We need a calibration adapter for our thermocycler module. When someone installs or moves a module, the pipetting robot has to learn where the wells are. So the user opens the lid, sets a block over the 96 wells, and the robot feels for a target on it with a metal probe. We'd pack one with each module, about 1,000 a year, and I'd like it to cost under $70 to make.

The wells are 12 x 8 at the 9 mm ANSI/SLAS 4 pitch, with 5.6 mm mouths and a 17° included taper, 10 mm deep. Their cups are about 6.6 mm across outside and stand at least 10 mm high. Only the rims and the insides are accurate. The robot's routine is fixed. It expects a 20 mm square opening at least 4 mm deep, in flat bare metal, centred 34 mm to the right of the array's middle on the long centreline, with the metal's top 19.25 mm above the rims. Place and height must be right within 0.1 mm at room temperature. The probe's flat tip is 4 mm across. It needs 8 mm of metal round the opening, with nothing else there it could drop into. Touch is sensed electrically, so that metal must connect to the well block at under 1 ohm.

A normal touch is under 5 N, but a missed one can stall the axis at 50 N, and that mustn't tip or damage the thing. Keep it within 130 x 90 mm and 700 g, and let one gloved hand put it on and lift it off with under 10 N. Rooms run from 2 to 40 °C, and it must still seat fully on a block left at 60 °C after a run. People will wipe it with water or 70% ethanol.

The designer's answer:

**What the robot and the wells ask for**

The adapter has two accurate ends. Below, it must find the well grid from the rims and the tapered wells. Above, it must present a 20 mm opening in bare metal, 34 mm off centre and 19.25 mm up, within 0.1 mm.

Three cases set the rest:

- **Stalled probe:** 50 N straight down, anywhere on the target.
- **Warm block:** 60 °C under an adapter at 2 °C, a difference of 58 K.
- **Handling:** one gloved hand, working blind once the block covers the wells.

**Finding the wells**

| Option | Result |
|---|---|
| Skirt fitted closely round the cups | The cups' outsides are not accurate |
| Two round pegs in wells | They bind on a warm block |
| One round peg, one oval peg | Chosen |

I put the pegs 63 mm apart, seven pitches. On the warm block that distance grows by 23e-6 x 63 x 58 = 0.08 mm. Two round pegs with 0.06 mm of play each could absorb only 0.06 mm, so they would ride up the tapers and lift the adapter off the rims. The oval peg is 4.94 mm across the row but 3.5 mm along it, and accepts about 0.2 mm of pitch error. It fixes only the angle.

The round peg stands at x = 31.5, y = 4.5 mm, about 5 mm from the target's centre. At the far end, 65.5 mm away along the row, a warm block would shift the wells beside the target by 0.09 mm relative to it.

Each peg has a straight part 2 mm long. At that depth the well is 5.6 - 2 x 2 x tan 8.5° = 5.00 mm across, so a 4.94 mm peg has 0.06 mm of play. The fit lies below any burr at the mouth.

Height comes from a separate face. The flat ceiling of the cavity rests on the rims, and the pegs take no part in it.

**Getting there blind**

A bare plate with pegs would have to be aimed by hand at hidden holes. A skirt does the coarse aiming. The cavity is 108 x 72 mm, which leaves 1.2 mm round the outer cups. Its 4.5 mm corner radius is centred on the corner wells, so the gap is also 1.2 mm on the diagonal.

Below its straight part each peg has a 4 mm nose, tapered 15° from the axis. The round peg's tip is 2.8 mm across and enters a 5.6 mm mouth from up to 1.4 mm aside, more than the skirt allows. A 1 mm chamfer at the cavity's mouth catches the cups first.

The cavity is 7 mm deep. The skirt therefore hangs 3 mm above the foot of a 10 mm cup, and the peg tips stay 1 mm inside it when the adapter stands on a bench.

**A hard, bare target in a light block**

| Option | Result |
|---|---|
| All aluminium | Cheapest, but the bare rim the probe measures is soft and exposed to wiping |
| All stainless steel | 184 cm³ x 8.0 = 1.47 kg, twice the limit |
| Stainless insert in an aluminium body | Chosen: 525 g |

The body is 115.5 x 80 x 26.25 mm. Its height is the 19.25 mm asked for plus the 7 mm cavity. I leave it solid between ceiling and recess, because pocketing would add machine time to save mass that the limit doesn't need saved.

The insert is 39.5 mm square and 4.75 mm thick. Its 20 mm window leaves a band 9.75 mm wide. The window's top rim is the edge that the probe finds, so it is only deburred.

Side handles lose on room: the 130 mm limit leaves about 7 mm at each end, too little for fingers. The hand pinches the long walls, 80 mm apart.

**Holding the insert without spoiling its top**

Cap screws from above would need counterbores of about 4.5 mm, which the 4 mm probe tip could drop into. Glue would insulate the insert and add an uncertain thickness. So two M2 x 10 screws come up from below into blind threads.

M2 suits the thickness. The screw enters 2 mm, the tap goes to 3.3 mm and the flat-bottomed hole to 3.9 mm, leaving 0.85 mm of skin. An M3 with one diameter of entry and similar allowances would need about 5 mm of drilling, more than the insert has.

Two 2.5 mm dowels, 28 mm apart, locate the insert. One enters a 2.52 mm hole and fixes its place. The other enters a slot 2.55 mm wide and fixes its angle, so a spacing error between the two pieces cannot bind. The outline has 0.25 mm of gap all round and locates nothing. The dowel ends stop 0.25 mm under the top.

**The electrical path and wet wiping**

Current runs from the insert through the screw threads and heads to bare counterbores in the body, then through the bare ceiling to the rims. Apart from the ceiling and its holes, the body is anodised, including the recess floor. Water standing in the window then meets an anodised floor. The screw and dowel holes stay bare, so water that creeps under the insert can still reach aluminium against stainless steel there.

**Making 1,000 a year**

A casting die would be spread over few pieces, and the ceiling, pegs, recess and holes would still need milling. Bar stock and two set-ups per piece suit the $70 aim better.

| Piece | Material | Process | What it asks of the shape |
|---|---|---|---|
| Body | Aluminium 6061-T6 | Milled from bar, anodised with ceiling and holes masked | Parallel walls for the vise; rounded inside corners; room for a cutter round the pegs |
| Target insert | Stainless steel 303 | Milled from bar, tumbled, passivated | Free-cutting grade for the small tools; window corners of R3.75 |
| Dowels, 2 | Stainless steel 303 | Bought, ISO 2338, 2.5 x 10 | Reamed 2.49 mm holes in the body |
| Screws, 2 | Stainless steel 304 | Bought, ISO 4762, M2 x 10 | 4.5 mm counterbores |

The body's pegs, ceiling and dowel holes are cut in one clamping from below. That is why the dowel holes go right through, and why the pegs are milled from the solid instead of fitted. The recess comes from the other side. Its floor is held to 14.5 ± 0.02 mm from the ceiling, and the insert's thickness to ± 0.02 mm.

**Assembly**

1. Press both dowels in from below until the punch lands on the counterbore's floor. They then stand 4.5 mm above the recess floor.
2. Lower the insert over them.
3. Turn the body over and fit the screws with threadlocker, to 0.2 N·m. Their heads end 4.5 mm above the ceiling face, clear of the rims.
4. Measure the window against the pegs and ceiling, and check continuity.

**Check against the brief**

| Target | Verdict |
|---|---|
| Opening 20 mm square, at least 4 mm deep | Met: 20 mm, 4.75 mm deep |
| 8 mm of metal round it, nothing to drop into | Met: 9.75 mm; the dowel openings are at most 3.55 mm long, under the 4 mm tip |
| Height within 0.1 mm | Not held yet: the two tolerances use 0.02 + 0.02 = 0.04 mm, and the ceiling's flatness must fit in the other 0.06 mm. The general class allows it 0.4 mm, so it needs its own tolerance, then a test |
| Place within 0.1 mm | Not held yet: play in pegs and dowels uses about 0.05 mm, the rest is for machining. The general class allows ± 0.2 mm on the 9.5 mm across the row from round peg to dowel alone, so position tolerances must be set before testing |
| Under 1 ohm to the well block | To be tested on each adapter |
| 50 N without tipping or damage | No tipping: with the whole tip on the insert its centre reaches x = 51.75 mm, and the rims support to 52.8 mm. Marking of the rim to be tested |
| Within 130 x 90 mm | Met: 115.5 x 80 mm |
| Under 700 g | Met: 525 g |
| One hand, under 10 N | Met on estimate: 5.2 N of weight plus about 0.2 N of rubbing |
| Seats on a 60 °C block, rooms from 2 °C | Not held yet: 0.08 mm of growth against about 0.2 mm accepted, but a peg more than 0.06 mm oversize would ride up its taper. The general class allows 0.1 mm, so the peg's size must be held closer before testing |
| Water and 70% ethanol | To be tested: both metals suit a wipe, but water could creep to the bare holes; bleach must be kept off |
| Under $70 | Not costed; bar stock, two set-ups per piece, a solid body and stock hardware serve it |

Weak spots, the first three still open:

- **It seats the wrong way round too.** The pegs then enter the next row and the target is 68 mm off. There is no key, so the front needs a clear marking, which the model lacks and must gain before release.
- **The pegs suit one well size.** A mouth 0.1 mm tighter would hold the ceiling about 0.13 mm off the rims, and a wider one adds play. Real wells must be gauged before the first lot.
- **General tolerances won't hold the target's place or height.** The pegs need their own size tolerance, the pegs, dowel holes and window their own position tolerance, and the ceiling its own flatness tolerance. None of these is in the model yet.
- **Only weight holds it down.** That is enough for a probe that pushes straight down.

design.py (build123d, millimetres) builds the pieces and their assembly, and ends with product, the parts list, where each made piece names the folder of its shop programs. Its other words: bodies: what moves as one, the first standing still; joins: how the copies of a body hold; joints: a tree, each at 0 in the pose drawn; holds_by: the pair that keeps a setting, or hand, or load; stops: copies that meet at the end of a range; order: each copy with the way it comes from, and how far; show: about six seconds of the product at work; comes_out: pulls right out; prop: only held or worked on; seat: steadied by a rider; carries: the load of its use; yearly: how many are made in a year; spec: the ratings, loads, sizes and flows of such a product; tolerances: datums, sizes and fits that matter, by piece.

FILE: design.py
"""Thermocycler calibration adapter: a block that sits over 96 wells and carries a square probe target."""
from math import radians, tan

from build123d import *


# Body; the edge breaks of 0.1 to 0.2 on it and at the holes' mouths are cut but not drawn
LENGTH, WIDTH, HEIGHT, CORNER_R = 115.5, 80, 26.25, 8

# The adapter teaches the robot this one module, and is not meant for blocks with wider mouths
COLUMNS, ROWS, WELL_PITCH = 12, 8, 9
WELL_D, WELL_DEPTH, WELL_ANGLE = 5.6, 10, 17

# Cavity: its ceiling rests on the well rims and alone sets the height
# Its walls leave each cup a whole pitch, so they locate nothing and only bring the pegs over their wells
CAVITY_L, CAVITY_W, CAVITY_R = COLUMNS * WELL_PITCH, ROWS * WELL_PITCH, WELL_PITCH / 2
CAVITY_DEPTH, LEAD_IN = 7, 1

# Pegs on the ceiling: the round one, under the target, fixes the place in well D10
# The oval one fixes only the angle in D3, and takes 0.2 of pitch error or heat growth along the row
PEG_X, PEG_Y = 3.5 * WELL_PITCH, 0.5 * WELL_PITCH
PEG_L, PEG_PLAY = 2, 0.06  # the end of the straight part fits the well's cone, below any burr at the mouth
PEG_D, OVAL_W = round(WELL_D - 2 * PEG_L * tan(radians(WELL_ANGLE / 2)) - PEG_PLAY, 2), 3.5
NOSE_L, NOSE_ANGLE = 4, 15  # from the axis: steep enough to slide home dry; the tips stay inside the skirt

# Target insert and its recess
TARGET_X = 34
INSERT, INSERT_T, INSERT_R = 39.5, 4.75, 4
WINDOW, WINDOW_R = 20, 3.75  # the probe finds its rim, which is only deburred
GAP = 0.25
RECESS, RECESS_R = INSERT + 2 * GAP, INSERT_R + GAP
SEAT_Z = HEIGHT - INSERT_T
HEIGHT_TOL = 0.02  # plus or minus, on the seat over the ceiling and on the insert: they set the target's height

# Dowels, ISO 2338: the hole fixes the insert's place, the slot its angle
DOWEL_D, DOWEL_Y, DOWEL_SUNK = 2.5, 14, 0.25
DOWEL_L, DOWEL_END = 10, 0.25
PRESS_D, SLIP_D = 2.49, 2.52  # reamed in the body and in the insert
SLOT_W, SLOT_TRAVEL, MOUTH = 2.55, 0.5, 0.25
DOWELS = [(0, DOWEL_Y), (0, -DOWEL_Y)]  # from the target's centre: in the hole, in the slot
DOWEL_Z = HEIGHT - DOWEL_SUNK - DOWEL_L  # pressed from below until the punch lands on a counterbore's floor

# Screws, ISO 4762, from below into blind threads in the insert, at 0.2 N m with threadlocker
SCREW_D, SCREW_PITCH, SCREW_L, SCREW_X = 2, 0.4, 10, 15
HEAD_D, HEAD_H, KEY, KEY_DEPTH = 3.8, 2, 1.5, 1
CLEAR_D, COUNTERBORE_D = 2.4, 4.5
ENTRY, THREAD_DEPTH = 2, 3.3  # of the screw and of the tap, whose lead leaves 2.5 of full thread
CORE_D, CORE_DEPTH = SCREW_D - SCREW_PITCH, 3.9
SCREWS = [(-SCREW_X, 0), (SCREW_X, 0)]  # from the target's centre
HEAD_Z = SEAT_Z + ENTRY - SCREW_L

CUP_D, CUP_H, BLOCK_BASE = 6.6, WELL_DEPTH, 0.5
BLOCK_H = BLOCK_BASE + CUP_H
RIM_Z = BLOCK_H - CAVITY_DEPTH  # the skirt hangs 3 or more above the cups' roots and the floor round them


def make_body():
    with BuildPart() as body:
        with BuildSketch():
            RectangleRounded(LENGTH, WIDTH, CORNER_R)
        extrude(amount=HEIGHT)
        # Cavity with its lead-in
        with BuildSketch():
            RectangleRounded(CAVITY_L, CAVITY_W, CAVITY_R)
        extrude(amount=CAVITY_DEPTH, mode=Mode.SUBTRACT)
        chamfer(body.faces().sort_by(Axis.Z)[0].inner_wires()[0].edges(), LEAD_IN)
        # Round and oval peg with their noses
        with BuildSketch(Plane.XY.offset(CAVITY_DEPTH - PEG_L)) as pegs:
            with Locations((PEG_X, PEG_Y)):
                Circle(PEG_D / 2)
            with Locations((-PEG_X, PEG_Y)):
                SlotOverall(PEG_D, OVAL_W, rotation=90)
        extrude(amount=PEG_L)
        extrude(pegs.sketch, amount=-NOSE_L, taper=NOSE_ANGLE)
        # Recess for the insert
        with BuildSketch(Plane(origin=(TARGET_X, 0, SEAT_Z))):
            RectangleRounded(RECESS, RECESS, RECESS_R)
        extrude(amount=INSERT_T, mode=Mode.SUBTRACT)
        # Counterbored holes for dowels and screws
        ceiling = Location((TARGET_X, 0, CAVITY_DEPTH), (180, 0, 0))
        with Locations(ceiling), Locations(*DOWELS):
            CounterBoreHole(PRESS_D / 2, COUNTERBORE_D / 2, DOWEL_Z - CAVITY_DEPTH)
        with Locations(ceiling), Locations(*SCREWS):
            CounterBoreHole(CLEAR_D / 2, COUNTERBORE_D / 2, HEAD_Z - CAVITY_DEPTH)
    return body.part


def make_insert():
    with BuildPart() as insert:
        with BuildSketch():
            RectangleRounded(INSERT, INSERT, INSERT_R)
            RectangleRounded(WINDOW, WINDOW, WINDOW_R, mode=Mode.SUBTRACT)
        extrude(amount=INSERT_T)
        # Dowel hole and slot, chamfered on top
        with BuildSketch():
            with Locations(DOWELS[0]):
                Circle(SLIP_D / 2)
            with Locations(DOWELS[1]):
                SlotCenterToCenter(SLOT_TRAVEL, SLOT_W, rotation=90)
        extrude(amount=INSERT_T, mode=Mode.SUBTRACT)
        chamfer(insert.edges(Select.LAST).group_by(Axis.Z)[-1], MOUTH)
        # Blind M2 threads in the underside
        with Locations(Rot(X=180)), Locations(*SCREWS):
            Hole(CORE_D / 2, CORE_DEPTH)
            Hole(SCREW_D / 2, THREAD_DEPTH)
    return insert.part


def make_dowel():
    with BuildPart() as dowel:
        with BuildSketch():
            Circle(DOWEL_D / 2)
        extrude(amount=DOWEL_L)
        chamfer(dowel.edges().filter_by(GeomType.CIRCLE), DOWEL_END)
    return dowel.part


def make_screw():
    with BuildPart() as screw:
        with BuildSketch():
            Circle(HEAD_D / 2)
        extrude(amount=HEAD_H)
        with BuildSketch():
            Circle(SCREW_D / 2)
        extrude(amount=-SCREW_L)
        with BuildSketch(Plane.XY.offset(HEAD_H)):
            RegularPolygon(KEY / 2, 6, major_radius=False)
        extrude(amount=-KEY_DEPTH, mode=Mode.SUBTRACT)
    return screw.part


def make_well_block():
    wells = GridLocations(WELL_PITCH, WELL_PITCH, COLUMNS, ROWS)
    with BuildPart() as block:
        with BuildSketch():
            RectangleRounded((COLUMNS - 1) * WELL_PITCH + CUP_D, (ROWS - 1) * WELL_PITCH + CUP_D, CUP_D / 2)
        extrude(amount=BLOCK_BASE)
        with BuildSketch(), wells:
            Circle(CUP_D / 2)
        extrude(amount=BLOCK_H)
        with BuildSketch(Plane.XY.offset(BLOCK_H)), wells:
            Circle(WELL_D / 2)
        extrude(amount=-WELL_DEPTH, taper=WELL_ANGLE / 2, mode=Mode.SUBTRACT)
    return block.part


if __name__ == "__main__":
    body, insert, dowel, screw = make_body(), make_insert(), make_dowel(), make_screw()
    target = Location((TARGET_X, 0, RIM_Z))
    assembly = Compound(children=[
        Location((0, 0, RIM_Z)) * body,  # Body-1
        target * Location((0, 0, SEAT_Z)) * insert,  # Target insert-1
        *[target * Location((x, y, DOWEL_Z)) * dowel for x, y in DOWELS],  # Dowel
        *[target * Location((x, y, HEAD_Z), (180, 0, 0)) * screw for x, y in SCREWS],  # Screw
        Location((0, 0, 0)) * make_well_block(),  # Well block-1
    ])

# Handling
WEIGHT = 5.2  # N
RUB = 0.2  # N, an estimate: the pegs on the wells under a stray side push
LIFT = CAVITY_DEPTH + 2  # pegs and skirt are clear of the cups
PEGS_IN = PEG_L + NOSE_L
SIDE = [0, -WIDTH / 2, RIM_Z + HEIGHT / 2]  # pinched by the two long walls
ON_WELLS = {"joint": "seat", "grip": "Body-1", "at": SIDE, "hold": "Well block-1",
            "by": [["Body-1", "Well block-1"]], "source": "weight worked, rubbing estimated"}

product = {
    "name": "Thermocycler calibration adapter",
    "yearly": 1000,
    "pieces": {
        # Anodising covers the pegs and keeps the seat off the stainless insert. Only the ceiling and its holes are
        # bare, so that the insert conducts to the wells through the screws' heads; drawn in one finish
        "Body": {"folder": "body", "material": "aluminium 6061-T6", "finish": "anodised aluminium"},
        "Target insert": {"folder": "insert", "material": "stainless steel 303", "finish": "stainless steel"},
        "Dowel": {"bought": f"ISO2338 {DOWEL_D}x{DOWEL_L}", "material": "stainless steel 303", "finish": "stainless steel"},
        "Screw": {"bought": f"ISO4762 M{SCREW_D}x{SCREW_L}", "material": "stainless steel 304", "finish": "stainless steel"},
        # Part of the user's thermocycler, neither bought for the adapter nor sold with it; cups only
        "Well block": {"bought": "96-well thermocycler block", "material": "aluminium 6061-T6", "finish": "aluminium", "prop": True},
    },
    "tolerances": {
        "Body": {"general": "ISO 2768-mK",
                 "datums": [[0, 0, CAVITY_DEPTH], *[[TARGET_X + x, y, (DOWEL_Z + SEAT_Z) / 2] for x, y in DOWELS]],
                 "features": [{"at": [TARGET_X, 0, SEAT_Z], "place": HEIGHT_TOL}]},
        "Target insert": {"general": "ISO 2768-mK",
                          "datums": [[SCREW_X, DOWEL_Y, 0], [*DOWELS[0], INSERT_T / 2], [SLOT_W / 2, -DOWEL_Y, INSERT_T / 2]],
                          "features": [{"at": [SCREW_X, DOWEL_Y, INSERT_T], "place": HEIGHT_TOL}]},
    },
    "bodies": {"module": ["Well block-1"],
               "adapter": ["Body-1", "Target insert-1", "Dowel-1", "Dowel-2", "Screw-1", "Screw-2"]},
    "joins": [["Dowel-1", "Body-1", "press"], ["Dowel-2", "Body-1", "press"]],
    # The adapter lies loose by its weight and is carried right away; the slide is only its way out of the wells
    "joints": [{"name": "seat", "type": "slide", "on": "module", "moves": "adapter", "at": [0, 0, BLOCK_H],
                "axis": [0, 0, 1], "range": [0, LIFT], "comes_out": True, "holds_by": "hand"}],
    "stops": [{"joint": "seat", "at": 0, "between": ["Body-1", "Well block-1"]}],
    "order": [
        {"group": "adapter", "steps": [
            {"put": ["Body-1"]},
            {"put": ["Dowel-1", "Dowel-2"], "from": [0, 0, -1], "travel": 30},
            {"put": ["Target insert-1"], "from": [0, 0, 1], "travel": 10},
            {"put": ["Screw-1", "Screw-2"], "from": [0, 0, -1], "travel": 30}]},
        # The last two steps are the user's, not the factory's
        {"put": ["Well block-1"]},
        {"put": ["@adapter"], "from": [0, 0, 1], "travel": LIFT},
    ],
    "show": [{"move": {"seat": LIFT}, "seconds": 2.5}, {"move": {"seat": 0}, "seconds": 3.5}],
    # Estimated push of the robot's axis, should the probe miss the signal and stall on the insert
    "carries": [{"on": ["Target insert-1"], "newtons": 50}],
    "spec": {
        "size": [LENGTH, WIDTH, HEIGHT],
        "grams": 525,  # without the well block
        "mates": [["Body-1", "pitch 9"]],
        "wetted": [],
        "meets": ["water", "ethanol"],
        "range_c": [2, 40],
        "acts": [
            {"act": "pick up from the bench", "mate": "bench", "from": 0, "to": 50, "grip": "Body-1", "at": SIDE,
             "by": ["weight"], "source": "worked", "curve": [[0, WEIGHT], [50, WEIGHT]]},
            {"act": "seat over the wells", "from": LIFT, "to": 0, **ON_WELLS,
             "curve": [[LIFT, -WEIGHT], [PEGS_IN, -WEIGHT], [PEG_L, RUB - WEIGHT], [0, RUB - WEIGHT]]},
            {"act": "lift", "from": 0, "to": LIFT, **ON_WELLS,
             "curve": [[0, WEIGHT + RUB], [PEG_L, WEIGHT + RUB], [PEGS_IN, WEIGHT], [LIFT, WEIGHT]]},
        ],
    },
}
